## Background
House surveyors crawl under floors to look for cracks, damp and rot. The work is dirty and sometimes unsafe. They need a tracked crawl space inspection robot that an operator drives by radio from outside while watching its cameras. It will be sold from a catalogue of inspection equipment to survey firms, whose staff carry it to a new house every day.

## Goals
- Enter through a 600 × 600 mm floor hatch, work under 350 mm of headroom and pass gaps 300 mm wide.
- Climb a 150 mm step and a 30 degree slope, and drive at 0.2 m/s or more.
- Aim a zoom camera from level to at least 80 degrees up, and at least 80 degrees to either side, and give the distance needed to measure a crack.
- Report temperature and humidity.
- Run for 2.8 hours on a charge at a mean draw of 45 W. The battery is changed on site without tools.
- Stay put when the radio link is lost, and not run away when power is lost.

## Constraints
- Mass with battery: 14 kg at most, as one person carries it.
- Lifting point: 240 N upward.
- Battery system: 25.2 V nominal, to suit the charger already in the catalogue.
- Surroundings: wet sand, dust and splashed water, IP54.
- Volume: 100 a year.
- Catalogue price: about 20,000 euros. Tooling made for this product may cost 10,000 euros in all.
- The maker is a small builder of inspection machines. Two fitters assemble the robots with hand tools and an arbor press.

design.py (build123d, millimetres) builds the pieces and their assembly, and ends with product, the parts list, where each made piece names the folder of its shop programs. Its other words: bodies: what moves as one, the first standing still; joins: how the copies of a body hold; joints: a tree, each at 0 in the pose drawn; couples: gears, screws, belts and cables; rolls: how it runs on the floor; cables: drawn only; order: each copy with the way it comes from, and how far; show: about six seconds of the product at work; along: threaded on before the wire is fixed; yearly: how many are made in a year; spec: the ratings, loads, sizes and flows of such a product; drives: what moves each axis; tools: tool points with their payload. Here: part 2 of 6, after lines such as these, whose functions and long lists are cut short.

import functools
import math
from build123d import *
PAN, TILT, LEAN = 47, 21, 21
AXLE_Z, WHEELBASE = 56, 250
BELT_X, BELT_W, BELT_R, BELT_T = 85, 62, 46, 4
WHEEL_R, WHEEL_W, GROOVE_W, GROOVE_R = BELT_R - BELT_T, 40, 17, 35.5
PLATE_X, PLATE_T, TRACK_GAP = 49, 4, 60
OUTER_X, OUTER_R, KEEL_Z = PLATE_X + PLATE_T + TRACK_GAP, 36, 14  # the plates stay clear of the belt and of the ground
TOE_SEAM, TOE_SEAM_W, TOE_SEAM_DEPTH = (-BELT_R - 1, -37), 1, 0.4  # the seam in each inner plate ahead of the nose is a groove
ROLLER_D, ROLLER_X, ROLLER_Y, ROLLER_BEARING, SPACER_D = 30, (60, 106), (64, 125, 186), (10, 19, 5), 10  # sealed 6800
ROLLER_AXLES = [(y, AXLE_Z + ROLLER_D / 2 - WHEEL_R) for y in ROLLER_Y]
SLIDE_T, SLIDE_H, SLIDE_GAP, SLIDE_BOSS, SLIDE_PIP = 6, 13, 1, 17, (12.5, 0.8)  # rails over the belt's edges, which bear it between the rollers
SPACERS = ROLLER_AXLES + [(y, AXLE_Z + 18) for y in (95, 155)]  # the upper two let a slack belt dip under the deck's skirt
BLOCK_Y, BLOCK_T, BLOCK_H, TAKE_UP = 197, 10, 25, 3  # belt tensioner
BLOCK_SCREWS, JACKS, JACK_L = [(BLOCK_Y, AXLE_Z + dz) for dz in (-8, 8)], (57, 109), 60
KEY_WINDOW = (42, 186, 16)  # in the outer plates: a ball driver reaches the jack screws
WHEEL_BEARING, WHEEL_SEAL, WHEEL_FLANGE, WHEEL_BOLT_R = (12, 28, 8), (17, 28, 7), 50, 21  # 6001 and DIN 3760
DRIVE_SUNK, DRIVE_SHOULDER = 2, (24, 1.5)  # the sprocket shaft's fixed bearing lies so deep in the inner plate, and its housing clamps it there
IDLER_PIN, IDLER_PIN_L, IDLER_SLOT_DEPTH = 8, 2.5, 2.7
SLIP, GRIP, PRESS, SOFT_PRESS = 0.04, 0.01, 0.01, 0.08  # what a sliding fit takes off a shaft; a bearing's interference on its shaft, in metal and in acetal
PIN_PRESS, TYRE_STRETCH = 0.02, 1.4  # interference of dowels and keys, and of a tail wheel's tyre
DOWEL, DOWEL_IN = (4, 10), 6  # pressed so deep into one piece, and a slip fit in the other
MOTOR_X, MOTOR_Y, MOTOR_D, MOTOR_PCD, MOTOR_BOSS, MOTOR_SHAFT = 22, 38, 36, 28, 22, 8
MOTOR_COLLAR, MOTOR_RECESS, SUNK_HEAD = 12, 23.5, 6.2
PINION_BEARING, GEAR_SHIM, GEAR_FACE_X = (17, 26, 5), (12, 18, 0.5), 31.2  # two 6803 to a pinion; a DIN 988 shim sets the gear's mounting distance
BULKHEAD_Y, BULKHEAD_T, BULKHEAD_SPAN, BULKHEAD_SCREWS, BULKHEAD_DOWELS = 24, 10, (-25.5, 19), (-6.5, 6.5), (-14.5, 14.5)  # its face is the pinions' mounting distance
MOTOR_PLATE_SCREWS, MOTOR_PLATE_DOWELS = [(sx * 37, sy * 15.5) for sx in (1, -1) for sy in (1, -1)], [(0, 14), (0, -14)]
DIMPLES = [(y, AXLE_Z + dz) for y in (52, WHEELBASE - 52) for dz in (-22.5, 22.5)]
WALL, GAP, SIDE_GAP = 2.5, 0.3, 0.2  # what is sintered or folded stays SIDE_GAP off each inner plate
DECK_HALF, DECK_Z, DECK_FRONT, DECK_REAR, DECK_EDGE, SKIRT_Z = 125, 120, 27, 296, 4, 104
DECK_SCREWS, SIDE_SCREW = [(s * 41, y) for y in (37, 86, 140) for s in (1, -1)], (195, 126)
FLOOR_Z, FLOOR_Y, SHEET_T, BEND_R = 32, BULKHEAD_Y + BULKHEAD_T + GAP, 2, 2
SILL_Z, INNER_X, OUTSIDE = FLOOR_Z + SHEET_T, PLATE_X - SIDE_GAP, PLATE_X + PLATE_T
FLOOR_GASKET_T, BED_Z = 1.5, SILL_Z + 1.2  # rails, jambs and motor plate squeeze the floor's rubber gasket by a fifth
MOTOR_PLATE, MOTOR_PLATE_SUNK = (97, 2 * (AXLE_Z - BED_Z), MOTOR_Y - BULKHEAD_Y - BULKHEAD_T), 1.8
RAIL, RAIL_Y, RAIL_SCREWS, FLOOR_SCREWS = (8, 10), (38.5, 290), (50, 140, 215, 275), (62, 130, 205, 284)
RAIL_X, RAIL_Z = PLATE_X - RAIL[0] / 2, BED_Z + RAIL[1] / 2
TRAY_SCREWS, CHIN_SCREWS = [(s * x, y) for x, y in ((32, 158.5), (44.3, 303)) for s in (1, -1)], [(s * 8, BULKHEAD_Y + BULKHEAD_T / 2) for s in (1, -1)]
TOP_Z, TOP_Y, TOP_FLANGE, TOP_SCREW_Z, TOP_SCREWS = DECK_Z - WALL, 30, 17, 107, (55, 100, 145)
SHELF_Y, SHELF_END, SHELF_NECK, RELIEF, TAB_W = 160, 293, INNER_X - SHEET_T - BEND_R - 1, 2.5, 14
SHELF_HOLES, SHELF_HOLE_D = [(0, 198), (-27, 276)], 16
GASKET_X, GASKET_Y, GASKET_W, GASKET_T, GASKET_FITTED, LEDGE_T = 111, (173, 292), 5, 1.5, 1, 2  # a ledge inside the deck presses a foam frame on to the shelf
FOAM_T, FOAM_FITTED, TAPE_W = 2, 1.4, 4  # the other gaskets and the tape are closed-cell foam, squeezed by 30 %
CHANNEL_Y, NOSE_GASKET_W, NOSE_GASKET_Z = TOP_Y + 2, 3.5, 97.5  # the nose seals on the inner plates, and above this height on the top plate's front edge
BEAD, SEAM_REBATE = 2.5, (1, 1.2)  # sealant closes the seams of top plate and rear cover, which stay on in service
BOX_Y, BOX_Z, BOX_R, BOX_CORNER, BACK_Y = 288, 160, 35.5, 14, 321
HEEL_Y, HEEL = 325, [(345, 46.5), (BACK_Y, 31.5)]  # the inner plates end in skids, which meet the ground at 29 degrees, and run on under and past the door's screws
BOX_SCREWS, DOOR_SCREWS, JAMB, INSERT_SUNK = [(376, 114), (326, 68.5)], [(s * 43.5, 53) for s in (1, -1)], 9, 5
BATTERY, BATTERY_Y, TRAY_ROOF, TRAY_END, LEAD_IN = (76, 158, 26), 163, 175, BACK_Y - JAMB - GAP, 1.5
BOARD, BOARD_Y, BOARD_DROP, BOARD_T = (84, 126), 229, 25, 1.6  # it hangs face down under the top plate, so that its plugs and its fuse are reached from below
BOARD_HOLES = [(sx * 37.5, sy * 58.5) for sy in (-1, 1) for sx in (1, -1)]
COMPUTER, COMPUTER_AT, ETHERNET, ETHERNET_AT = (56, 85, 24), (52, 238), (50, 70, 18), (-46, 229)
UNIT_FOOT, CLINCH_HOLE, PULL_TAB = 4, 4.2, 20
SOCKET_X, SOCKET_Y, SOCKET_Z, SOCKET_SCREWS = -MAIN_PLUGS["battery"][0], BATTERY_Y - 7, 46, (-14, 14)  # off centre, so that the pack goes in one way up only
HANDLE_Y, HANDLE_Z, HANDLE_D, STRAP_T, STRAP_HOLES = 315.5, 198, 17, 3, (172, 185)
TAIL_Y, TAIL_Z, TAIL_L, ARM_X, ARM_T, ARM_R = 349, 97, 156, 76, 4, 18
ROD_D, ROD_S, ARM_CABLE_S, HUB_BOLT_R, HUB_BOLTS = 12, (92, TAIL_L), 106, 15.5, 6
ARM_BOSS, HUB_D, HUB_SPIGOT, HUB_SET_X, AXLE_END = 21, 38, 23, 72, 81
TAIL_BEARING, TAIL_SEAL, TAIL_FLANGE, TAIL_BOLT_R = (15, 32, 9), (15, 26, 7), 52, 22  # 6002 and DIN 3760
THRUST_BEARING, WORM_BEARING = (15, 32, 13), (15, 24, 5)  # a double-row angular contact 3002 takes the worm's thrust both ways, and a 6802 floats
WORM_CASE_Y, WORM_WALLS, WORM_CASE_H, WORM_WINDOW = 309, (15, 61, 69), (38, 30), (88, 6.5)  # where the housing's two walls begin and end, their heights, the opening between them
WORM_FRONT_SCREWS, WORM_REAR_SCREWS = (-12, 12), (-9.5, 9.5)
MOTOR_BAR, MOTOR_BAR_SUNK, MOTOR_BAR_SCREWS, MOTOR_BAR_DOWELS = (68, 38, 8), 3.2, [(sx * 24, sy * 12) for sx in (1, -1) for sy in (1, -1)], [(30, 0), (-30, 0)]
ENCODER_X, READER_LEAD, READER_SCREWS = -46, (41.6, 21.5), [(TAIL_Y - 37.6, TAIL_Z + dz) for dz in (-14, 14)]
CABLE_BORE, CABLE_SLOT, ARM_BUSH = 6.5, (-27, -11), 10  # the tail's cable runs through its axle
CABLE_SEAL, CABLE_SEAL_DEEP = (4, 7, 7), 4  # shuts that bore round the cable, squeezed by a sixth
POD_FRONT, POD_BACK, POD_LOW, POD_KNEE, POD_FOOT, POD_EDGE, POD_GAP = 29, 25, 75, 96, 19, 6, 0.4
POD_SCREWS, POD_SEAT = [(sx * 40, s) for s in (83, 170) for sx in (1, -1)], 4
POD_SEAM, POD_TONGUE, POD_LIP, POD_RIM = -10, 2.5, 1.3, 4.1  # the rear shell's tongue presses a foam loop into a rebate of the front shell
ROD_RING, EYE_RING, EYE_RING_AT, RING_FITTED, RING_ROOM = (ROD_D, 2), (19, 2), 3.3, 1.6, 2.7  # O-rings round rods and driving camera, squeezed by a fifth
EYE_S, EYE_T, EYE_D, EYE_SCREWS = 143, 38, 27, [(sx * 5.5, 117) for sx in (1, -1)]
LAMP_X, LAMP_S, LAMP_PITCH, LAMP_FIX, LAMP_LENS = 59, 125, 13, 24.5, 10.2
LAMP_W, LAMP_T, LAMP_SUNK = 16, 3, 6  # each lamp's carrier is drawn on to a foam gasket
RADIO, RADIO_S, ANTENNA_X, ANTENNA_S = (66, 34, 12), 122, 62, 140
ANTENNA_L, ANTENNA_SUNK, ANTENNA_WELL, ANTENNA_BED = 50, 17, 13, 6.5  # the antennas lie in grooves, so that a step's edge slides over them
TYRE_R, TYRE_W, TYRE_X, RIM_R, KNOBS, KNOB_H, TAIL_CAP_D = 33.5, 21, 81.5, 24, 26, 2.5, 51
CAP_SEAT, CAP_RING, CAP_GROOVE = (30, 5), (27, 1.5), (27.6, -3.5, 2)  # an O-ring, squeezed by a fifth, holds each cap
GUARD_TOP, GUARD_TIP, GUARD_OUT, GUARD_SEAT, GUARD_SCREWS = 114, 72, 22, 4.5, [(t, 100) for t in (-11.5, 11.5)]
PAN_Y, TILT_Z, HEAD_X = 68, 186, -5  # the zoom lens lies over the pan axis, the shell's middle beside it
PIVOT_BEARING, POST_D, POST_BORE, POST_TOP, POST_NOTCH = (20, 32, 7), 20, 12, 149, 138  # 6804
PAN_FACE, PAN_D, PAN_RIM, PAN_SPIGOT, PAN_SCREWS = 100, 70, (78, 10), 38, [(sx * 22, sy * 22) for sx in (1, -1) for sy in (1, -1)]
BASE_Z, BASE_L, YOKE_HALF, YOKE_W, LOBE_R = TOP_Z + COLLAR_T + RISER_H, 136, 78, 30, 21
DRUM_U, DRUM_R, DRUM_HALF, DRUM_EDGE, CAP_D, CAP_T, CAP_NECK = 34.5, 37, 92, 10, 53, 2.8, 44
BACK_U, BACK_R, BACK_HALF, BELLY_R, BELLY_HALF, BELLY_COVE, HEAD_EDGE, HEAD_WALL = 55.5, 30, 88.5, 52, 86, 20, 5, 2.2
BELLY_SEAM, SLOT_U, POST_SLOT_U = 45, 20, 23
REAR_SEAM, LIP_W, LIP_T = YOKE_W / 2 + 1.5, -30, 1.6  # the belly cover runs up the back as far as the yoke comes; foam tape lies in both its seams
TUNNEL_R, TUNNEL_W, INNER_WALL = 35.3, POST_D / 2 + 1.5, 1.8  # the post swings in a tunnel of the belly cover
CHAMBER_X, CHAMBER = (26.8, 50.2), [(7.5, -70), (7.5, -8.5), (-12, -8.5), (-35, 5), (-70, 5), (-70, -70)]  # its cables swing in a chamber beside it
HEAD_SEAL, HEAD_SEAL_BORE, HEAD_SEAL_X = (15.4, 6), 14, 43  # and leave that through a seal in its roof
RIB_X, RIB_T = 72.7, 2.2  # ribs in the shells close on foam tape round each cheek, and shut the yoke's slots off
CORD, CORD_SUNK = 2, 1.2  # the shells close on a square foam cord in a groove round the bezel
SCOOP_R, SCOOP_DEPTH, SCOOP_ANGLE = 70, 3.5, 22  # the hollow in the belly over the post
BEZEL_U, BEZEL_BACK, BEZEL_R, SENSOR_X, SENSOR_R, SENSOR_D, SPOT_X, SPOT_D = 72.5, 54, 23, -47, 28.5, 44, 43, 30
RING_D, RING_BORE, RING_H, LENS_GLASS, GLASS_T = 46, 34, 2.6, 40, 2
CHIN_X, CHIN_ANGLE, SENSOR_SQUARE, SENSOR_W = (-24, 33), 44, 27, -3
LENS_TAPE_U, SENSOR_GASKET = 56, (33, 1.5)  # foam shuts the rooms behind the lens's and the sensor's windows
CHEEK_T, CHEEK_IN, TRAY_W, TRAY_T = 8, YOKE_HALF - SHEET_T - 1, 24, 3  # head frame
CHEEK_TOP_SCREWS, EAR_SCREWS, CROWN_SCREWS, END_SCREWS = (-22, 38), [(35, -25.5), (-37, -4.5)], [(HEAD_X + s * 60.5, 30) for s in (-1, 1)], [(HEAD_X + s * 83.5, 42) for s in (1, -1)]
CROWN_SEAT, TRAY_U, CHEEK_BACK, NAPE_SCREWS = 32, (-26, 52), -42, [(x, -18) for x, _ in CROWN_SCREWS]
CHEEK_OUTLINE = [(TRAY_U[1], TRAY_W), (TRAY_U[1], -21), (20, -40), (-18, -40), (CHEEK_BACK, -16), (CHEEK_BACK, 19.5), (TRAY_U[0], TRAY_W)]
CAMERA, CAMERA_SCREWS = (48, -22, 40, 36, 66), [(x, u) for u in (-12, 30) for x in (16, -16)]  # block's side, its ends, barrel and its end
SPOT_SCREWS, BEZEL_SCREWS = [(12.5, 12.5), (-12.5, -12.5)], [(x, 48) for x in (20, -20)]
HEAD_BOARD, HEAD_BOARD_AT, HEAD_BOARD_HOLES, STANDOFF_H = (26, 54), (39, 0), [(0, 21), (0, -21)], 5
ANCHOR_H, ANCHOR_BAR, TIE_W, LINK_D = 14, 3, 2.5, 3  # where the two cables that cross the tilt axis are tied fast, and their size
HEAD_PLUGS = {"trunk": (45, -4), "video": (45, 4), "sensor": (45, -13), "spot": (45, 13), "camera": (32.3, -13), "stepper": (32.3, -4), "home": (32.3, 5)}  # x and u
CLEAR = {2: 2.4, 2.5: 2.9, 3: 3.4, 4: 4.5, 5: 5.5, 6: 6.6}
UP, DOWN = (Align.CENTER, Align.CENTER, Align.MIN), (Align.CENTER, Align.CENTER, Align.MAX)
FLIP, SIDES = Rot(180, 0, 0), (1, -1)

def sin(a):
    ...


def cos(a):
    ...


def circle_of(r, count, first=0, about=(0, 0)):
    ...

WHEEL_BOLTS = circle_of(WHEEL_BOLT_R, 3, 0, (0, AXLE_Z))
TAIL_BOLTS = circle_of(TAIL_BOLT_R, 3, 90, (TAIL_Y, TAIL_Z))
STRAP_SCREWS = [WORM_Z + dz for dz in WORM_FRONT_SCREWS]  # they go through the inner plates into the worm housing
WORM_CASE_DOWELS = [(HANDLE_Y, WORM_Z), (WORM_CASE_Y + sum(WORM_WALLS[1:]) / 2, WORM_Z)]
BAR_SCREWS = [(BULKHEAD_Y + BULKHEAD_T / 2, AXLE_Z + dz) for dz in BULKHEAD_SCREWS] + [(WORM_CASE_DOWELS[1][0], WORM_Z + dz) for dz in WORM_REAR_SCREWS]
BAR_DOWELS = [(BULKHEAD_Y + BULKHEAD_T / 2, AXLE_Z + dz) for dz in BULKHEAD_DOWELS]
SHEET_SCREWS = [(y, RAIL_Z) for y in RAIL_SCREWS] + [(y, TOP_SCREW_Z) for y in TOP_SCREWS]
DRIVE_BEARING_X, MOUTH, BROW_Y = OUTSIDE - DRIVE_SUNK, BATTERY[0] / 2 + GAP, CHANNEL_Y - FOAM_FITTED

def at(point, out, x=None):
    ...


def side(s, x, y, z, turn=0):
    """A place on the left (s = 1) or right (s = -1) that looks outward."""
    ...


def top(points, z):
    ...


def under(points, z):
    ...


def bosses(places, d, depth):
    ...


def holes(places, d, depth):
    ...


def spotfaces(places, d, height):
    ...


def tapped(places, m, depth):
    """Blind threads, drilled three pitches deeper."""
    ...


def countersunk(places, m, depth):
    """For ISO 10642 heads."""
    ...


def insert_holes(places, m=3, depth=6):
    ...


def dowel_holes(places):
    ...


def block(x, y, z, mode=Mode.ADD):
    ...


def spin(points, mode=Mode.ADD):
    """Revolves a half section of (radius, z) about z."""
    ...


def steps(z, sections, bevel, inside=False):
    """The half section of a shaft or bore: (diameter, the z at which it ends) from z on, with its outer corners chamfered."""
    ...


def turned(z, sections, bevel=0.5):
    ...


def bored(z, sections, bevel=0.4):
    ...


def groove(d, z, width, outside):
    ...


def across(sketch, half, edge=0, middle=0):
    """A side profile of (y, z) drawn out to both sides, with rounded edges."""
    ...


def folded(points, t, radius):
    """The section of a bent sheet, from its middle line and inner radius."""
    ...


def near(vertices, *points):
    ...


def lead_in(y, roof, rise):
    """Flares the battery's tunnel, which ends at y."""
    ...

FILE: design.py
# ================================================================ head shell: the lens looks along -y from the crossing of the axes
@functools.cache
def head_body(inset):
    with BuildSketch() as drum:
        with Locations((-DRUM_U, 0)):
            Circle(DRUM_R - inset)
    with BuildSketch() as back:
        with Locations(((BACK_U - BACK_R - DRUM_U) / 2, 0)):
            SlotCenterToCenter(BACK_U - BACK_R + DRUM_U, 2 * (BACK_R - inset))
    with BuildSketch() as belly:
        Circle(BELLY_R - inset)
        with Locations((0, -6)):
            Rectangle(200, 100, align=(Align.CENTER, Align.MIN), mode=Mode.SUBTRACT)
        with Locations((-DRUM_U, 0)):
            Circle(DRUM_R - inset - 0.4)
        fillet(near(belly.vertices(), (-DRUM_U, -DRUM_R)), BELLY_COVE + inset)
        with Locations((0, -6)):
            Rectangle(200, 100, align=(Align.CENTER, Align.MIN), mode=Mode.SUBTRACT)
    with BuildPart() as body:
        add(across(drum.sketch, DRUM_HALF - inset, DRUM_EDGE - inset, HEAD_X))
        add(across(back.sketch, BACK_HALF - inset, HEAD_EDGE - inset, HEAD_X))
        add(across(belly.sketch, BELLY_HALF - inset, HEAD_EDGE - inset, HEAD_X))
    return body.part


def ahead(x, u, w=0):
    return at((x, -u, w), (0, -1, 0), (1, 0, 0))


def bezel_outline(play, u=BEZEL_BACK - 4):
    with BuildSketch(Plane.XZ.offset(u)) as outline:
        with Locations(((SENSOR_X + SPOT_X) / 2, 0)):
            SlotCenterToCenter(SPOT_X - SENSOR_X, 2 * (BEZEL_R + play))
        with Locations((SENSOR_X, 0)):
            Circle(SENSOR_R + play)
        fillet([v for v in outline.vertices() if abs(v.Y) > 1 and SENSOR_X + 1 < v.X < 0], 6 - play)
    return outline.sketch


def chin_places(r):
    return [at((x, -DRUM_U - r * cos(CHIN_ANGLE), -r * sin(CHIN_ANGLE)), (0, -cos(CHIN_ANGLE), -sin(CHIN_ANGLE))) for x in CHIN_X]


def cap_places():
    return [at((HEAD_X + s * DRUM_HALF, -DRUM_U, 0), (s, 0, 0)) for s in SIDES]


@functools.cache
def head_skin():
    """The whole shell, open for the bezel and the end caps."""
    with BuildPart() as skin:
        add(head_body(0))
        add(head_body(HEAD_WALL), mode=Mode.SUBTRACT)
        extrude(bezel_outline(0.2), amount=30, mode=Mode.SUBTRACT)
        holes(cap_places(), CAP_NECK + 0.4, HEAD_WALL + 1)
    return skin.part


def head_span(half):
    return HEAD_X - half, HEAD_X + half


def cheek_outline():
    with BuildSketch() as outline:
        Polygon(*[(-u, w) for u, w in CHEEK_OUTLINE[::-1]], align=None)
        fillet([v for v in outline.vertices() if v.Y < TRAY_W], 5)
    return outline.sketch


def partition(grow):
    """The section of a cheek and of the tray on it."""
    with BuildSketch() as outline:
        add(cheek_outline())
        with Locations((-sum(TRAY_U) / 2, TRAY_W + TRAY_T / 2)):
            Rectangle(TRAY_U[1] - TRAY_U[0], TRAY_T)
        if grow:
            offset(amount=grow)
    return outline.sketch


def make_cheek_tape():
    with BuildPart() as tape:
        add(across(partition(FOAM_T), TAPE_W / 2))
        add(across(partition(0), TAPE_W), mode=Mode.SUBTRACT)
    return tape.part


LIP_U, LEDGE_Y, SEAM_HALF = BELLY_SEAM + TAPE_W, FOAM_FITTED - CHEEK_BACK, RIB_X + RIB_T / 2


def make_seam_tape():
    with BuildPart() as tape:
        Box(2 * SEAM_HALF, TAPE_W, FOAM_T, align=UP)
    return tape.part


def seam_tape_places():
    return under([(HEAD_X, TAPE_W / 2 - LIP_U)], LIP_W) + top([(HEAD_X, LEDGE_Y + TAPE_W / 2)], REAR_SEAM - FOAM_FITTED)


def head_ribs(y, z, *ledges):
    """A shell's share of the two ribs, and the ledges between them, each from y to y and from z to z."""
    with BuildPart() as ribs:
        block(head_span(SEAM_HALF), y, z)
        block(head_span(SEAM_HALF - RIB_T), y, z, Mode.SUBTRACT)
        for ledge in ledges:
            block(head_span(SEAM_HALF), *ledge)
        add(head_body(1), mode=Mode.INTERSECT)
        add(across(partition(FOAM_FITTED), DRUM_HALF), mode=Mode.SUBTRACT)
        extrude(bezel_outline(0.2), amount=30, mode=Mode.SUBTRACT)
    return ribs.part


def pillars(places, d, depth):
    """Bosses that end in the shell's wall."""
    with BuildPart() as posts:
        bosses(places, d, depth)
        add(head_body(1), mode=Mode.INTERSECT)
    return posts.part


def make_head_upper_shell():
    crown, nape, ends = ([(x, -u) for x, u in points] for points in (CROWN_SCREWS, NAPE_SCREWS, END_SCREWS))
    with BuildPart() as shell:
        add(head_skin())
        block((-120, 120), (-90, 90), (-70, 0), Mode.SUBTRACT)
        add(head_ribs((-90, 90), (0, 70), ((LEDGE_Y, 70), (REAR_SEAM, BACK_R))))
        block(head_span(YOKE_HALF + 1), (0, 70), (-1, REAR_SEAM), Mode.SUBTRACT)
        add(pillars(under(ends, 0), 8, 40))
        add(pillars(under(crown + nape, TRAY_W + TRAY_T), 9, 15))
        for places in (top(ends, 4), top(crown, CROWN_SEAT)):
            spotfaces(places, 6.2, 40)
            holes(places, CLEAR[3], 10)
        countersunk(top(nape, BACK_R), 3, BACK_R - TRAY_W - TRAY_T)
        for s in SIDES:  # the tape over the tray lies in a groove
            add(across(partition(FOAM_FITTED), TAPE_W / 2 + GAP, middle=HEAD_X + s * RIB_X), mode=Mode.SUBTRACT)
    return shell.part


def make_head_lower_shell():
    ends = top([(x, -u) for x, u in END_SCREWS], 0)
    with BuildPart() as shell:
        add(head_skin())
        block((-120, 120), (-90, 90), (0, 70), Mode.SUBTRACT)
        add(head_ribs((-90, -LIP_U), (-70, 0), ((-BEZEL_BACK, -BELLY_SEAM), (-70, LIP_W - FOAM_FITTED))))
        add(pillars(ends, 8, 40))
        insert_holes(ends, depth=7.5)
        block(head_span(CHEEK_IN + GAP), (-BELLY_SEAM, 70), (-70, 1), Mode.SUBTRACT)
        block(head_span(YOKE_HALF + 1), (-SLOT_U, 70), (-70, 1), Mode.SUBTRACT)
        for s in SIDES:  # tabs that line the halves up
            inner = BACK_HALF - HEAD_WALL
            block((HEAD_X + s * (inner - 2), HEAD_X + s * (inner + 0.5)), (26, 40), (-4, -0.5))
            block((HEAD_X + s * (inner - 2), HEAD_X + s * (inner - 0.2)), (26, 40), (-0.5, 3))
        spotfaces(chin_places(DRUM_R - 0.6), 4.4, 2)
        holes(chin_places(DRUM_R), CLEAR[2], 4)
    return shell.part


def ear_places(depth=0):
    return [at((HEAD_X + s * (CHEEK_IN - depth), -u, w), (s, 0, 0)) for s in SIDES for u, w in EAR_SCREWS]


def post_tunnel(wall):
    """Where the post swings; it passes under and behind the zoom camera."""
    with BuildPart() as tunnel:
        with BuildSketch(Plane.XY.offset(TUNNEL_W + wall)), Locations((0, 50 - POST_SLOT_U)):
            SlotOverall(100 + 2 * wall, POST_D + 2 + 2 * wall, rotation=90)
        extrude(amount=-90)
        Cylinder(TUNNEL_R - wall, 100, rotation=(0, 90, 0), mode=Mode.SUBTRACT)
        block((-50, 50), (-50, 0), (wall - CAMERA[0] / 2 - WALL, 50), Mode.SUBTRACT)
    return tunnel.part


def cable_chamber(wall):
    """Where the two cables swing: out of the post, past the zoom camera, and up to the tilt axis."""
    with BuildSketch() as outline:
        Polygon(*[(-u, w) for u, w in CHAMBER[::-1]], align=None)
        if wall:
            offset(amount=wall)
    with BuildPart() as chamber:
        add(across(outline.sketch, (CHAMBER_X[1] + wall) / 2, middle=(CHAMBER_X[1] + wall) / 2))
        holes([side(1, CHAMBER_X[0] - wall, 0, 0)], 2 * (TUNNEL_R - wall), 50)
    return chamber.part


HEAD_SEAL_PLACE = Pos(HEAD_SEAL_X, 0, CHAMBER[1][1])


def make_head_belly_cover():
    (front_u, front_w), (rear_u, rear_w), ledge = *EAR_SCREWS, REAR_SEAM - FOAM_FITTED
    with BuildPart() as ears:
        for s in SIDES:
            x = (HEAD_X + s * (CHEEK_IN - CHEEK_T), HEAD_X + s * (CHEEK_IN - CHEEK_T - 7))
            block(x, (-front_u - 4.5, -front_u + 4.5), (-60, front_w + 4.5))
            block(x, (-rear_u - 4.5, 70), (rear_w - 6, 0))
        add(head_body(1), mode=Mode.INTERSECT)
    with BuildPart() as walls:
        add([post_tunnel(INNER_WALL), cable_chamber(INNER_WALL)])
        bosses([HEAD_SEAL_PLACE * FLIP], HEAD_SEAL_BORE + 2 * INNER_WALL, HEAD_SEAL[1])
        add(cable_chamber(0), mode=Mode.SUBTRACT)
        holes([HEAD_SEAL_PLACE * FLIP], HEAD_SEAL_BORE, HEAD_SEAL[1])
        add(head_body(1), mode=Mode.INTERSECT)
    scoop = Rot(-SCOOP_ANGLE, 0, 0) * Pos(0, 0, SCOOP_DEPTH - BELLY_R - SCOOP_R) * Rot(0, 90, 0)
    with BuildPart() as backing:
        with Locations(scoop):
            Sphere(SCOOP_R + HEAD_WALL)
        add(head_body(1), mode=Mode.INTERSECT)
    lip = [((-LIP_U, 2 - BELLY_SEAM), (LIP_W, LIP_W + LIP_T)), ((-BELLY_SEAM, 2 - BELLY_SEAM), (-70, LIP_W))]
    with BuildPart() as cover:
        add(head_skin())
        block(head_span(CHEEK_IN), (-LIP_U, 70), (-70, REAR_SEAM - GAP), Mode.INTERSECT)
        add(head_ribs((-LIP_U, 70), (-70, ledge), *lip, ((LEDGE_Y, 70), (ledge - LEDGE_T, ledge))))
        block((-120, 120), (-90, GAP - BELLY_SEAM), (-70, LIP_W), Mode.SUBTRACT)
        add([backing.part, walls.part, ears.part])
        with Locations(scoop):
            Sphere(SCOOP_R, mode=Mode.SUBTRACT)
        add(post_tunnel(0), mode=Mode.SUBTRACT)
        insert_holes(ear_places(CHEEK_T), depth=7)
    return cover.part


def make_bezel_cord():  # follows the edge of the shells' opening
    with BuildSketch() as ring, Locations((-DRUM_U, 0)):
        Circle(DRUM_R - (HEAD_WALL - CORD) / 2)
        Circle(DRUM_R - (HEAD_WALL + CORD) / 2, mode=Mode.SUBTRACT)
    with BuildPart() as cord:
        extrude(bezel_outline(CORD - CORD_SUNK), amount=30)
        extrude(bezel_outline(-CORD_SUNK), amount=30, mode=Mode.SUBTRACT)
        add(across(ring.sketch, DRUM_HALF), mode=Mode.INTERSECT)
    return cord.part


def make_sensor_gasket():
    size, t = SENSOR_GASKET
    with BuildPart() as gasket:
        Box(size, size, t, align=DOWN)
        Box(SENSOR_SQUARE, SENSOR_SQUARE, t, align=DOWN, mode=Mode.SUBTRACT)
    return gasket.part


def make_head_bezel():
    sensor, lens, spot = ([ahead(x, BEZEL_U)] for x in (SENSOR_X, 0, SPOT_X))
    lugs = top([(x, -u) for x, u in BEZEL_SCREWS], TRAY_W)
    with BuildPart() as bezel:
        extrude(bezel_outline(0, BEZEL_BACK), amount=BEZEL_U - BEZEL_BACK)
        fillet(bezel.faces().sort_by(Axis.Y)[0].edges(), 1)
        for x, u in BEZEL_SCREWS:
            block((x - 3.8, x + 3.8), (-BEZEL_BACK - 1, 4 - u), (TRAY_W - 7, TRAY_W - 1.5))
        bosses(lugs, 7, 7)
        insert_holes(lugs, depth=7)
        bosses(chin_places(DRUM_R - HEAD_WALL - 0.2), 6, 6)
        insert_holes(chin_places(DRUM_R - HEAD_WALL - 0.2), 2, 5)
        for place, bore, wall, seat, depth in ((sensor, SENSOR_D, INNER_WALL, SENSOR_D + 2.2, 3.5), (lens, CAMERA[3] + 1.5, -2, LENS_GLASS + 0.2, 2 * GLASS_T), (spot, SPOT_D + 1, -2, SPOT_D + 4.2, 4.5)):
            holes(place, bore, BEZEL_U - BEZEL_BACK - wall)
            holes(place, seat, depth)
        with Locations(ahead(SENSOR_X, BEZEL_BACK, SENSOR_W)):
            Box(SENSOR_SQUARE, SENSOR_SQUARE, 2 * INNER_WALL, align=UP, mode=Mode.SUBTRACT)
        with Locations(ahead(0, BEZEL_BACK)):  # the lens tape's seat, with a lead-in
            Cylinder(CAMERA[3] / 2 + FOAM_FITTED, 2 * TAPE_W, align=UP, mode=Mode.SUBTRACT)
            Cone(CAMERA[3] / 2 + FOAM_T + GAP, CAMERA[3] / 2 + FOAM_FITTED, LEAD_IN, align=UP, mode=Mode.SUBTRACT)
        add(make_bezel_cord(), mode=Mode.SUBTRACT)
        with Locations(*sensor):
            Cone(SENSOR_D / 2 + 1, SENSOR_D / 2 + 2.4, 1.4, align=DOWN, mode=Mode.SUBTRACT)
        with Locations(*spot):
            Cone(SPOT_D / 2 + 2, SPOT_D / 2 + 4.6, 2.4, align=DOWN, mode=Mode.SUBTRACT)
    return bezel.part


def make_lens_ring():
    with BuildPart() as ring:
        turned(-GLASS_T, [(LENS_GLASS, 0), (RING_D, RING_H)], 0.9)
        bored(-GLASS_T, [(RING_BORE, RING_H)], 0.9)
    return ring.part


def make_head_cap():
    neck = HEAD_WALL + 0.2
    with BuildPart() as cap:
        Cylinder(CAP_D / 2, CAP_T, align=UP)
        fillet(cap.edges().group_by(Axis.Z)[-1], 2)
        bosses([Pos(0, 0, 0)], CAP_NECK, neck)  # the shells close on this neck
        bosses([Pos(0, 0, -neck)], CAP_NECK + 4, 1.4)
        holes([Pos(0, 0, 0)], CAP_NECK - 4, neck + 1.4)
    return cap.part


# ================================================================ tail housing: z along the arms from the axle, its front toward -y
@functools.cache
def pod_body(inset):
    r, middle = (POD_FRONT + POD_BACK) / 2 - inset, (POD_BACK - POD_FRONT) / 2
    with BuildSketch() as profile:
        with BuildLine():
            arch = CenterArc((middle, TAIL_L - 1), r, 0, 180)
            Polyline(arch @ 1, (middle - r, POD_KNEE), (inset - POD_FOOT, POD_LOW + inset), (POD_FOOT - inset, POD_LOW + inset), (middle + r, POD_KNEE), arch @ 0)
        make_face()
        fillet(profile.vertices().group_by(Axis.Y)[1], 15 - inset)
        fillet(profile.vertices().group_by(Axis.Y)[0], POD_EDGE + 1 - inset)
    return across(profile.sketch, ARM_X - POD_GAP - inset, POD_EDGE - inset)


def eye_place(depth=0):
    """The driving camera looks level when the tail is raised."""
    return Pos(0, -EYE_T, EYE_S) * Rot(90 + LEAN, 0, 0) * Pos(0, 0, -depth)


POD_HALF, TONGUE_Y = ARM_X - POD_GAP, POD_SEAM - POD_TONGUE
REBATE_Y, POD_INLET, INLET_L = TONGUE_Y - FOAM_FITTED, side(-1, POD_HALF, 0, ARM_CABLE_S), 3 + CABLE_SEAL[2]


def pod_screw_places(y):
    return [at((x, y, s), (0, 1, 0)) for x, s in POD_SCREWS]


def rod_mouths():
    return both_sides(POD_HALF, [(0, s) for s in ROD_S])


def pod_opening(inset, y):
    """The pod's outline at the rebate, so far inside it, from y to y."""
    r, middle = (POD_FRONT + POD_BACK) / 2, (POD_BACK - POD_FRONT) / 2
    crown = TAIL_L - 1 + math.sqrt(r**2 - (REBATE_Y - middle) ** 2)
    with BuildPart() as opening:
        with BuildSketch(Plane.XZ.offset(-y[1])), Locations((0, (crown + POD_LOW) / 2)):
            RectangleRounded(2 * (POD_HALF - inset), crown - POD_LOW - 2 * inset, POD_EDGE + 0.5 - inset)
        extrude(amount=y[1] - y[0])
    return opening.part


def pod_half(y, rim):
    """The shell from y to y, with a rim along the seam and the pillars of its screws."""
    with BuildPart() as inside:
        block((-90, 90), rim, (0, 200))
        add(pod_opening(POD_RIM, rim), mode=Mode.SUBTRACT)
        bosses(pod_screw_places(40), 9, 80)
        add(pod_body(1), mode=Mode.INTERSECT)
    with BuildPart() as half:
        add(pod_body(0))
        add(pod_body(WALL), mode=Mode.SUBTRACT)
        add(inside.part)
        block((-90, 90), y, (0, 200), Mode.INTERSECT)
    return half.part


def make_pod_gasket():
    with BuildPart() as gasket:
        add(pod_opening(POD_LIP, (REBATE_Y, REBATE_Y + FOAM_T)))
        add(pod_opening(POD_RIM, (REBATE_Y, REBATE_Y + FOAM_T)), mode=Mode.SUBTRACT)
    return gasket.part


def lamp_places(depth):
    return [ahead(s * LAMP_X, POD_FRONT - depth, LAMP_S) for s in SIDES]


def lamp_screw_places(depth):
    return [p * Pos(0, s * LAMP_FIX, 0) for p in lamp_places(depth) for s in (-1, 1)]


def lamp_slot(width, height):
    with BuildPart() as slot:
        with BuildSketch():
            SlotCenterToCenter(2 * LAMP_PITCH, width, rotation=90)
        extrude(amount=height)
    return slot.part


def make_lamp_gasket():
    with BuildPart() as gasket:
        add(lamp_slot(LAMP_W, FOAM_T))
        add(lamp_slot(LAMP_LENS + 0.4, FOAM_T), mode=Mode.SUBTRACT)
    return gasket.part

def make_tail_front_shell():
    with BuildPart() as shell:
        add(pod_half((-50, POD_SEAM), (REBATE_Y - LEDGE_T, POD_SEAM)))
        add(pod_opening(POD_LIP, (REBATE_Y, 0)), mode=Mode.SUBTRACT)
        bosses(pod_screw_places(TONGUE_Y), 7.6, FOAM_FITTED)
        insert_holes(pod_screw_places(TONGUE_Y))
        bosses([eye_place()], EYE_D, 17)
        fillet([e for e in shell.edges().filter_by(GeomType.CIRCLE) if (e.arc_center - eye_place().position).length < 0.01], 2)
        holes([eye_place()], EYE_RING[0] + 0.4, 25)
        holes([eye_place(EYE_RING_AT)], EYE_RING[0] + 2 * RING_FITTED, RING_ROOM)
        block((-11, 11), (WALL - POD_FRONT, -5), (EYE_SCREWS[0][1] - 6, EYE_S + 3), Mode.SUBTRACT)  # the camera's bracket lies here
        holes([ahead(x, POD_FRONT, s) for x, s in EYE_SCREWS], CLEAR[2], WALL)
        with Locations(*lamp_places(LAMP_SUNK - FOAM_FITTED)):
            add(lamp_slot(LAMP_W, WALL))
            add(lamp_slot(LAMP_LENS + 0.4, LAMP_SUNK), mode=Mode.SUBTRACT)
        bosses(lamp_screw_places(1), 6, LAMP_SUNK - 1)
        holes(lamp_screw_places(0), CLEAR[2], LAMP_SUNK)
    return shell.part


def radio_screw_places(depth):
    return [ahead(s * (RADIO[0] / 2 + 4), depth - POD_BACK, RADIO_S) for s in SIDES]


def antenna_places():
    return [at((s * ANTENNA_X, POD_BACK - ANTENNA_SUNK, ANTENNA_S), (0, 1, 0), (0, 0, -1)) for s in SIDES]


def antenna_grooves(wall):
    with BuildPart() as grooves:
        for place in antenna_places():
            with BuildSketch(Plane(place).offset(ANTENNA_BED - wall)) as bed:
                with Locations((ANTENNA_L / 2 - 2, 0)):
                    SlotCenterToCenter(ANTENNA_L - 4, ANTENNA_WELL + 2 * wall)
            extrude(bed.sketch, amount=ANTENNA_SUNK)
        bosses([p * Pos(0, 0, ANTENNA_BED) for p in antenna_places()], ANTENNA_WELL + 2 * wall, ANTENNA_BED + wall)
    return grooves.part


def make_tail_rear_shell():  # hangs on the two rods, between the arms
    tongue = (TONGUE_Y, POD_SEAM)
    with BuildPart() as shell:
        add(pod_half((POD_SEAM, 50), (POD_SEAM, POD_SEAM + LEDGE_T)))
        add(pod_opening(POD_LIP + GAP, tongue) - pod_opening(POD_RIM, tongue))
        bosses(pod_screw_places(POD_SEAM), 9, POD_TONGUE)
        spotfaces(pod_screw_places(POD_SEAT), 6.2, 30)
        holes(pod_screw_places(POD_SEAT), CLEAR[3], POD_SEAT - TONGUE_Y)
        bosses(radio_screw_places(7), 8, 5.5)
        insert_holes(radio_screw_places(7), depth=5.5)
        add(antenna_grooves(WALL) & pod_body(1))
        bosses(lifted(rod_mouths(), -1), ROD_D + 7, 5)
        bosses([POD_INLET * Pos(0, 0, -1)], ARM_BUSH + 5, INLET_L - 1)
        add(antenna_grooves(0), mode=Mode.SUBTRACT)
        holes(antenna_places(), 6.4, WALL)
        holes(rod_mouths()[:2], ROD_D + GAP, 2 * POD_HALF)
        holes(rod_mouths(), ROD_D + 2 * RING_FITTED, RING_ROOM - POD_GAP)
        holes([POD_INLET], ARM_BUSH + 1.2, WALL)
        holes([POD_INLET], CABLE_BORE, INLET_L)
    return shell.part


def make_tail_arm():
    with BuildPart() as arm:
        with BuildSketch() as outline:
            with Locations((TAIL_L / 2, 0)):
                SlotCenterToCenter(TAIL_L, 2 * ARM_R)
            Circle(ARM_BOSS)
            fillet(near(outline.vertices(), (ARM_BOSS / 2, ARM_R), (ARM_BOSS / 2, -ARM_R)), 40)
        extrude(amount=ARM_T)
        holes([Pos(0, 0, ARM_T)], HUB_SPIGOT, ARM_T)
        holes(top(circle_of(HUB_BOLT_R, HUB_BOLTS, 30), ARM_T), CLEAR[3], ARM_T)
        holes(top([(s, 0) for s in ROD_S], ARM_T), 6.2, ARM_T)
        holes(top([(ARM_CABLE_S, 0)], ARM_T), ARM_BUSH, ARM_T)
        holes(top([(s, t) for t, s in GUARD_SCREWS], ARM_T), 3, ARM_T)
    return arm.part


def guard_body(inset, duct):
    """The wedge that leads obstacles past a tail wheel; on the right it runs on as a duct over the axle's end."""
    with BuildPart() as body:
        with BuildSketch(Plane.XZ) as wedge:
            Polygon((GUARD_TIP + 2 * inset, -inset), (GUARD_TOP - inset, -inset), (GUARD_TOP - inset, GUARD_OUT - inset), (GUARD_TOP - 4 - inset / 2, GUARD_OUT - inset), (GUARD_TIP + 2 * inset, 2.5 - inset), align=None)
        extrude(amount=ARM_R - inset, both=True)
        if duct:
            with BuildSketch(Plane.XY.offset(-inset)):
                with Locations((50, 0)):
                    SlotCenterToCenter(100, 14 - 2 * inset)
                Circle(ARM_BOSS - inset)
            extrude(amount=16)
    return body.part


def guard(duct):
    seats = top([(s, t) for t, s in GUARD_SCREWS], GUARD_SEAT)
    with BuildPart() as posts:
        bosses([p * Pos(0, 0, 30) for p in seats], 10, 30 + GUARD_SEAT)
        add(guard_body(1, False), mode=Mode.INTERSECT)
    with BuildPart() as shell:
        add(guard_body(0, duct))
        add(guard_body(2, duct), mode=Mode.SUBTRACT)
        add(posts.part)
        spotfaces(seats, 6.2, 30)
        holes(seats, CLEAR[3], GUARD_SEAT)
        spotfaces([Pos(ROD_S[0], 0, 0)], 11.5, 4)
    return shell.part


def make_wheel_guard():
    return guard(False)


def make_cable_guard():
    return guard(True)


def make_tail_tyre():
    r, pitch = TYRE_R - KNOB_H, 360 / KNOBS
    with BuildPart() as knob:
        block((r - 3.5, TYRE_R), (-2.2, 2.2), (0, TYRE_W / 2))
        chamfer(knob.edges().filter_by(Axis.Y).group_by(Axis.X)[-1].sort_by(Axis.Z)[-1], 1.5)
    with BuildPart() as tyre:
        Cylinder(r, TYRE_W)
        chamfer(tyre.edges().filter_by(GeomType.CIRCLE), 2.5)
        Cylinder(RIM_R, TYRE_W, mode=Mode.SUBTRACT)
        with Locations(*[Rot(0, 0, pitch * (k + row / 2)) * Rot(180 * row, 0, 0) for k in range(KNOBS) for row in (0, 1)]):
            add(knob.part)
    return tyre.part


def make_tail_cap():
    bore, depth = CAP_SEAT
    with BuildPart() as cap:
        turned(-depth, [(bore - 0.1, 0), (TAIL_CAP_D, 3)], 0.8)
        groove(*CAP_GROOVE, bore)
        holes([Pos(0, 0, -depth) * FLIP], 16, depth)
    return cap.part


# ================================================================ chassis
def inner_plate(s, blank):
    rear, under_z, toe = TAIL_Y + BOX_R, TAIL_Z - BOX_R, (-math.sqrt(BELT_R**2 - (AXLE_Z - KEEL_Z) ** 2), KEEL_Z)
    instep, keel_end = (WHEELBASE + 36, HEEL[1][1]), (WHEELBASE + 12, KEEL_Z)
    corners = {(rear, BOX_Z): BOX_CORNER, (rear, under_z): BOX_R, (HEEL_Y, HEEL[0][1]): 1.5, HEEL[0]: 1.5, HEEL[1]: 3, instep: 12, keel_end: 25, toe: 25}
    with BuildSketch() as outline:
        with BuildLine():
            RadiusArc(toe, (0, AXLE_Z + BELT_R), BELT_R)
            Polyline((0, AXLE_Z + BELT_R), (TOP_Y, AXLE_Z + BELT_R), (TOP_Y, TOP_Z - SHEET_T), (BOX_Y, TOP_Z - SHEET_T), (BOX_Y, BOX_Z), (rear, BOX_Z), (rear, under_z), (HEEL_Y, under_z), (HEEL_Y, HEEL[0][1]), *HEEL, instep, keel_end, toe)
        make_face()
        for corner, r in corners.items():
            fillet(near(outline.vertices(), corner), r)

    def outside(points):
        return [side(s, PLATE_X + PLATE_T, y, z) for y, z in points]

    with BuildPart() as plate:
        add(across(outline.sketch, PLATE_T / 2, middle=s * (PLATE_X + PLATE_T / 2)))
        holes(outside([(0, AXLE_Z)]), DRIVE_SHOULDER[0], PLATE_T)
        holes(outside([(0, AXLE_Z)]), WHEEL_BEARING[1], DRIVE_SUNK)
        holes(outside([(TAIL_Y, TAIL_Z)]), TAIL_BEARING[1], PLATE_T)
        holes(outside(WHEEL_BOLTS + TAIL_BOLTS), 4, PLATE_T)
        holes(outside([(HANDLE_Y, z) for z in STRAP_SCREWS]), CLEAR[4], PLATE_T)
        holes(outside(BAR_DOWELS + WORM_CASE_DOWELS), DOWEL[0] + PIN_PRESS, PLATE_T)
        countersunk(outside(BAR_SCREWS), 4, PLATE_T)
        countersunk(outside(SHEET_SCREWS + BOX_SCREWS), 3, PLATE_T)
        countersunk([side(s, PLATE_X, y, z) * FLIP for y, z in SPACERS + BLOCK_SCREWS], 4, PLATE_T)
        with BuildSketch(Plane(outside([(WHEELBASE, AXLE_Z)])[0])):  # the idler's axle slides here
            SlotCenterToCenter(2 * TAKE_UP, IDLER_PIN)
        extrude(amount=-IDLER_SLOT_DEPTH, mode=Mode.SUBTRACT)
        if not blank:
            with BuildSketch(Plane(side(s, PLATE_X, sum(TOE_SEAM) / 2, AXLE_Z))):
                SlotCenterToCenter(TOE_SEAM[1] - TOE_SEAM[0], TOE_SEAM_W)
            extrude(amount=TOE_SEAM_DEPTH, mode=Mode.SUBTRACT)
        if s < 0:
            holes(outside(READER_SCREWS), 3, PLATE_T)
    return plate.part


def make_left_inner_plate(blank=False):
    return inner_plate(1, blank)


def make_right_inner_plate(blank=False):
    return inner_plate(-1, blank)


def outer_plate(s):
    start, end, height = KEY_WINDOW

    def face(points):
        return top([(y, s * (z - AXLE_Z)) for y, z in points], PLATE_T)

    with BuildPart() as plate:
        with BuildSketch():
            with Locations((WHEELBASE / 2, 0)):
                SlotCenterToCenter(WHEELBASE, 2 * OUTER_R)
            with Locations((WHEELBASE, 0)):
                SlotCenterToCenter(2 * TAKE_UP, CLEAR[5], mode=Mode.SUBTRACT)
            with Locations(((start + end) / 2, 0)):
                SlotOverall(end - start, height, mode=Mode.SUBTRACT)
        extrude(amount=PLATE_T)
        holes(face([(0, AXLE_Z)]), WHEEL_BEARING[1], PLATE_T)
        holes(face(WHEEL_BOLTS + DIMPLES), 4, PLATE_T)
        countersunk(face(SPACERS + BLOCK_SCREWS), 4, PLATE_T)
    return plate.part


def make_left_outer_plate():
    return outer_plate(1)


def make_right_outer_plate():
    return outer_plate(-1)


def floor_screw_places():
    return under([(s * RAIL_X, y) for s in SIDES for y in FLOOR_SCREWS], FLOOR_Z)


def make_floor():  # it drops out below with the battery tray
    with BuildPart() as floor:
        block((-INNER_X, INNER_X), (FLOOR_Y, BACK_Y), (FLOOR_Z, SILL_Z))
        fillet(floor.edges().filter_by(Axis.Z), 1)
        holes(floor_screw_places() + under(TRAY_SCREWS, FLOOR_Z), CLEAR[3], SHEET_T)
    return floor.part


def make_floor_gasket():  # its edges lie against the bulkhead and the inner plates
    with BuildPart() as gasket:
        block((-PLATE_X, PLATE_X), (BULKHEAD_Y + BULKHEAD_T, BACK_Y), (0, FLOOR_GASKET_T))
        block((RAIL[0] - PLATE_X, PLATE_X - RAIL[0]), (MOTOR_Y, BACK_Y), (0, FLOOR_GASKET_T), Mode.SUBTRACT)
        holes(top([(s * RAIL_X, y) for s in SIDES for y in FLOOR_SCREWS] + TRAY_SCREWS[2:], FLOOR_GASKET_T), CLEAR[3], FLOOR_GASKET_T)
    return gasket.part


def make_floor_rail():  # z runs along the robot
    width, height = RAIL
    with BuildPart() as rail:
        block((-width / 2, width / 2), (-height / 2, height / 2), RAIL_Y)
        holes([at((width / 2, 0, y), (1, 0, 0)) for y in RAIL_SCREWS], 3, width)
        holes([at((0, height / 2, y), (0, 1, 0)) for y in FLOOR_SCREWS], 3, height)
    return rail.part


def unit_screws(size, middle=(0, 0)):
    return [(middle[0] + s * (size[0] / 2 - 6), middle[1] + s * (size[1] / 2 - 6)) for s in SIDES]


SHELF_SCREWS = unit_screws(COMPUTER, COMPUTER_AT) + unit_screws(ETHERNET, ETHERNET_AT)


def top_nut_places():
    tabs = [side(s, DECK_HALF - WALL - SHEET_T, *SIDE_SCREW) * FLIP for s in SIDES]
    flanges = [side(s, INNER_X - SHEET_T, y, TOP_SCREW_Z) * FLIP for s in SIDES for y in TOP_SCREWS]
    return flanges + under(DECK_SCREWS[2:] + SHELF_SCREWS, TOP_Z - SHEET_T) + tabs


def make_top_plate():
    x, z, tab_x, (tab_y, tab_z) = INNER_X - SHEET_T / 2, TOP_Z - SHEET_T / 2, DECK_HALF - WALL - SHEET_T / 2, SIDE_SCREW
    channel = folded([(-x, TOP_Z - TOP_FLANGE), (-x, z), (x, z), (x, TOP_Z - TOP_FLANGE)], SHEET_T, BEND_R)
    tabs = folded([(-tab_x, tab_z), (-tab_x, z), (tab_x, z), (tab_x, tab_z)], SHEET_T, BEND_R)
    root = tab_x - SHEET_T / 2 - BEND_R - 1
    with BuildPart() as plate:
        with BuildSketch(Plane.XY.offset(TOP_Z)):
            with Locations((0, (SHELF_Y + SHELF_END) / 2)):
                RectangleRounded(2 * (DECK_HALF - WALL - 2), SHELF_END - SHELF_Y, 3)
            with Locations((0, SHELF_Y)):
                Rectangle(2 * SHELF_NECK, 2 * RELIEF + 2)
            with Locations(*[(s * (root + 5), tab_y) for s in SIDES]):
                Rectangle(10, TAB_W + 2 * RELIEF, mode=Mode.SUBTRACT)
            with Locations(*[(s * (PLATE_X + PLATE_T / 2), BOX_Y + 5 - GAP) for s in SIDES]):
                Rectangle(PLATE_T + 2 * GAP, 10, mode=Mode.SUBTRACT)
        extrude(amount=-SHEET_T)
        extrude(Plane.XZ.offset(-CHANNEL_Y) * channel, amount=SHELF_Y - RELIEF - CHANNEL_Y, dir=(0, 1, 0))
        extrude(Plane.XZ.offset(TAB_W / 2 - tab_y) * tabs, amount=TAB_W, dir=(0, 1, 0))
        bosses([side(s, DECK_HALF - WALL, tab_y, tab_z) for s in SIDES], TAB_W, SHEET_T)
        holes(top_nut_places() + board_places(TOP_Z), CLINCH_HOLE, SHEET_T)
        holes(top([(0, PAN_Y)], TOP_Z), PAN_SPIGOT, SHEET_T)
        holes(top(DECK_SCREWS[:2] + [(x, PAN_Y + y) for x, y in PAN_SCREWS], TOP_Z), CLEAR[3], SHEET_T)
        holes(top(SHELF_HOLES, TOP_Z), SHELF_HOLE_D, SHEET_T)
    return plate.part


def top_sealant(s):
    """Fills the groove between the top plate's bend and an inner plate, plugs the bend's relief, and runs on as a fillet under the shelf."""
    under_z, r = TOP_Z - SHEET_T, BEND_R + SHEET_T
    with BuildPart() as bead:
        with BuildSketch(Plane.XZ.offset(-BROW_Y - FOAM_T)):
            Polygon(*[(s * x, z) for x, z in ((INNER_X - SHEET_T, TOP_Z - r), (PLATE_X, TOP_Z - r), (PLATE_X, under_z), (PLATE_X + BEAD, under_z), (PLATE_X, TOP_Z - 0.5), (INNER_X - SHEET_T, TOP_Z - 0.5))][::s], align=None)
            with Locations((s * (INNER_X - r), TOP_Z - r)):
                Circle(r, mode=Mode.SUBTRACT)
        extrude(amount=BROW_Y + FOAM_T - SHELF_Y + RELIEF)
        block((s * SHELF_NECK, s * (OUTSIDE + BEAD)), (SHELF_Y - RELIEF, SHELF_Y), (under_z - BEAD, TOP_Z - 0.5))
        block((s * PLATE_X, s * OUTSIDE), (SHELF_Y - RELIEF, SHELF_Y), (under_z - BEAD, under_z), Mode.SUBTRACT)
        with BuildSketch(Plane.XZ.offset(-SHELF_Y)):
            Polygon(*[(s * OUTSIDE, under_z - BEAD), (s * (OUTSIDE + BEAD), under_z), (s * OUTSIDE, under_z)][::s], align=None)
        extrude(amount=SHELF_Y - SHELF_END)
        block((s * OUTSIDE, s * (OUTSIDE + GAP)), (BOX_Y - GAP, SHELF_END), (under_z, TOP_Z))
    return bead.part


def make_left_top_sealant():
    return top_sealant(1)


def make_right_top_sealant():
    return top_sealant(-1)


def bored_at(x, sections):
    with BuildPart() as cutter:
        spin(steps(0, sections, 0.4, True))
    add(Pos(x, 0, 0) * cutter.part, mode=Mode.SUBTRACT)


def bar_ends(points):
    """On both ends of a bar that stands between the inner plates."""
    return [at((s * PLATE_X, y, z), (s, 0, 0)) for s in SIDES for y, z in points]


def make_bulkhead():  # z runs forward from its rear face
    middle = BULKHEAD_T / 2
    with BuildPart() as bar:
        block((-PLATE_X, PLATE_X), BULKHEAD_SPAN, (0, BULKHEAD_T))
        for s in SIDES:
            bored_at(s * MOTOR_X, [(PINION_BEARING[1] - PRESS, BULKHEAD_T)])
        holes(under(MOTOR_PLATE_SCREWS, 0), 3, BULKHEAD_T)
        holes(under(MOTOR_PLATE_DOWELS, 0), DOWEL[0] - PIN_PRESS, BULKHEAD_T)
        tapped(bar_ends([(y, middle) for y in BULKHEAD_SCREWS]), 4, 9.5)
        dowel_holes(bar_ends([(y, middle) for y in BULKHEAD_DOWELS]))
        tapped([at((x, BULKHEAD_SPAN[0], middle), (0, -1, 0)) for x, _ in CHIN_SCREWS], 3, 7)
    return bar.part


def motor_flange(size, sunk, motors, m, screws, dowels):
    """Gear motors are screwed to its underside; its top is dowelled to a bearing's seat, and holds the outer ring there."""
    thickness = size[2]
    with BuildPart() as flange:
        Box(*size, align=UP)
        for x in motors:
            bored_at(x, [(MOTOR_BOSS + 2 * GRIP, thickness - sunk), (MOTOR_RECESS, thickness)])
            for d, depth in ((SUNK_HEAD, sunk), (CLEAR[3], thickness)):
                holes(top(circle_of(MOTOR_PCD / 2, 4, 45, (x, 0)), thickness), d, depth)
        holes(top(screws, thickness), CLEAR[m], thickness)
        holes(top(dowels, thickness), DOWEL[0] + PIN_PRESS, thickness)
    return flange.part


def make_motor_plate():
    return motor_flange(MOTOR_PLATE, MOTOR_PLATE_SUNK, (MOTOR_X, -MOTOR_X), 3, MOTOR_PLATE_SCREWS, MOTOR_PLATE_DOWELS)


def make_motor_bar():
    return motor_flange(MOTOR_BAR, MOTOR_BAR_SUNK, (0,), 4, MOTOR_BAR_SCREWS, MOTOR_BAR_DOWELS)


def make_worm_housing():  # both seats are bored in line; z runs aft from its front face
    (front, rear, end), (high, low), (_, outer, width) = WORM_WALLS, WORM_CASE_H, THRUST_BEARING
    walls = [y - WORM_CASE_Y for y, _ in WORM_CASE_DOWELS]
    with BuildPart() as body:
        block((-PLATE_X, PLATE_X), (-high / 2, high / 2), (0, front))
        block((-PLATE_X, PLATE_X), (-low / 2, low / 2), (front, end))
        with BuildSketch(Plane.XZ):
            with Locations((0, (front + rear) / 2)):
                RectangleRounded(WORM_WINDOW[0], rear - front, WORM_WINDOW[1])
        extrude(amount=low / 2, both=True, mode=Mode.SUBTRACT)
        bored(0, [(outer, width), (outer - 4, front + 1)])
        bored(rear - 1, [(WORM_BEARING[1], end)])
        tapped(under(MOTOR_BAR_SCREWS, 0), 4, 9.5)
        tapped(bar_ends([(y, z) for z, ys in zip(walls, (WORM_FRONT_SCREWS, WORM_REAR_SCREWS)) for y in ys]), 4, 10.5)
        dowel_holes(under(MOTOR_BAR_DOWELS, 0) + bar_ends([(0, z) for z in walls]))
    return body.part


def board_places(z):
    return top([(x, BOARD_Y + y) for x, y in BOARD_HOLES], z)


def socket_screw_places(y):
    return [ahead(SOCKET_X + x, -y, SOCKET_Z) for x in SOCKET_SCREWS]


def tray_insert_places():
    return under(TRAY_SCREWS[:2], SILL_Z) + under(TRAY_SCREWS[2:], BED_Z)


def make_battery_tray():
    roof, outer = SILL_Z + BATTERY[2] + 0.5, MOUTH + 2
    with BuildPart() as tray:
        block((-outer, outer), (SOCKET_Y, TRAY_END), (SILL_Z, roof))
        block((-outer, outer), (TRAY_ROOF, TRAY_END), (roof, roof + 2))
        block((GAP - PLATE_X, PLATE_X - GAP), (RAIL_Y[1] + 0.5, TRAY_END), (BED_Z, BED_Z + 9))  # holds the floor's gasket down behind the rails
        bosses(under(TRAY_SCREWS[:2], SILL_Z), 8.6, 9)
        block((-MOUTH, MOUTH), (BATTERY_Y, TRAY_END), (SILL_Z, roof), Mode.SUBTRACT)
        lead_in(TRAY_END, roof, LEAD_IN)
        insert_holes(tray_insert_places(), depth=7)
        block((SOCKET_X - 10.2, SOCKET_X + 10.2), (SOCKET_Y, BATTERY_Y), (SOCKET_Z - 5.2, SOCKET_Z + 5.2), Mode.SUBTRACT)
        insert_holes(socket_screw_places(SOCKET_Y), 2, 5)
    return tray.part


def bare_board(size, screw_holes):
    with BuildPart() as board:
        with BuildSketch():
            Rectangle(*size)
            with Locations(*screw_holes):
                Circle(1.6, mode=Mode.SUBTRACT)
        extrude(amount=BOARD_T)
    return board.part


def make_main_board():
    return bare_board(BOARD, BOARD_HOLES)


def make_head_board():
    return bare_board(HEAD_BOARD, HEAD_BOARD_HOLES)


ANCHOR_X, TIE_Z = HEAD_PLUGS["trunk"][0] - HEAD_BOARD_AT[0], BOARD_T + ANCHOR_H + 0.3


def make_cable_anchor():  # stands on the head board; the two cables are tied to its peg
    end, span, half = BOARD_T + ANCHOR_H, HEAD_BOARD_HOLES[0][1], HEAD_PLUGS["video"][1] - LINK_D / 2
    with BuildPart() as anchor:
        bosses(top(HEAD_BOARD_HOLES, end), 6.5, ANCHOR_H)
        block((-2.5, 2.5), (-span, span), (end - ANCHOR_BAR, end))
        block((0, ANCHOR_X), (-half, half), (end - ANCHOR_BAR, end))
        block((ANCHOR_X - LINK_D / 2, ANCHOR_X + LINK_D / 2), (-half, half), (end - ANCHOR_BAR, TIE_Z + TIE_W + 0.3))
        block((ANCHOR_X - LINK_D / 2 - 1, ANCHOR_X + LINK_D / 2), (-half, half), (TIE_Z + TIE_W + 0.3, TIE_Z + TIE_W + 1.8))
        holes(top(HEAD_BOARD_HOLES, end), CLEAR[3], ANCHOR_H)
    return anchor.part


# ================================================================ track frames: z of a turned piece is its distance from the robot's middle
def ends(length):
    return [Pos(0, 0, length), Pos(0, 0, 0) * FLIP]


def make_plate_spacer():
    with BuildPart() as spacer:
        turned(0, [(SPACER_D - GRIP, TRACK_GAP)])
        tapped(ends(TRACK_GAP), 4, 9.5)
    return spacer.part


def make_roller():
    (start, end), (bore, outer, width) = ROLLER_X, ROLLER_BEARING
    seat, relief = outer - SOFT_PRESS, outer - 4
    with BuildPart() as roller:
        turned(start, [(ROLLER_D, end)])
        groove(ROLLER_D - 2 * (WHEEL_R - GROOVE_R), BELT_X - GROOVE_W / 2, GROOVE_W, ROLLER_D)
        bored(start, [(seat, start + width), (relief, start + width + 1), (bore + 2, end - width - 1), (relief, end - width), (seat, end)])
    return roller.part


def make_slide_rail():  # it hangs on the rollers' axles, and its pips keep the rollers in line
    axles = [(y - WHEELBASE / 2, z - AXLE_Z) for y, z in ROLLER_AXLES]
    with BuildPart() as rail:
        with BuildSketch():
            with Locations((0, SLIDE_GAP + SLIDE_H / 2 - WHEEL_R)):
                SlotCenterToCenter(WHEELBASE, SLIDE_H)
            with Locations(*axles):
                Circle(SLIDE_BOSS / 2)
        extrude(amount=SLIDE_T)
        bosses(top(axles, SLIDE_T + SLIDE_PIP[1]), *SLIDE_PIP)
        holes(top(axles, SLIDE_T + SLIDE_PIP[1]), SPACER_D + GAP, SLIDE_T + SLIDE_PIP[1])
    return rail.part


def make_tension_block():
    with BuildPart() as bar:
        Box(TRACK_GAP, BLOCK_H, BLOCK_T, align=UP)
        tapped([at((s * TRACK_GAP / 2, z - AXLE_Z, BLOCK_T / 2), (s, 0, 0)) for s in SIDES for _, z in BLOCK_SCREWS], 4, 9.5)
        holes(top([(x - OUTER_X + TRACK_GAP / 2, 0) for x in JACKS], BLOCK_T), 4, BLOCK_T)
    return bar.part
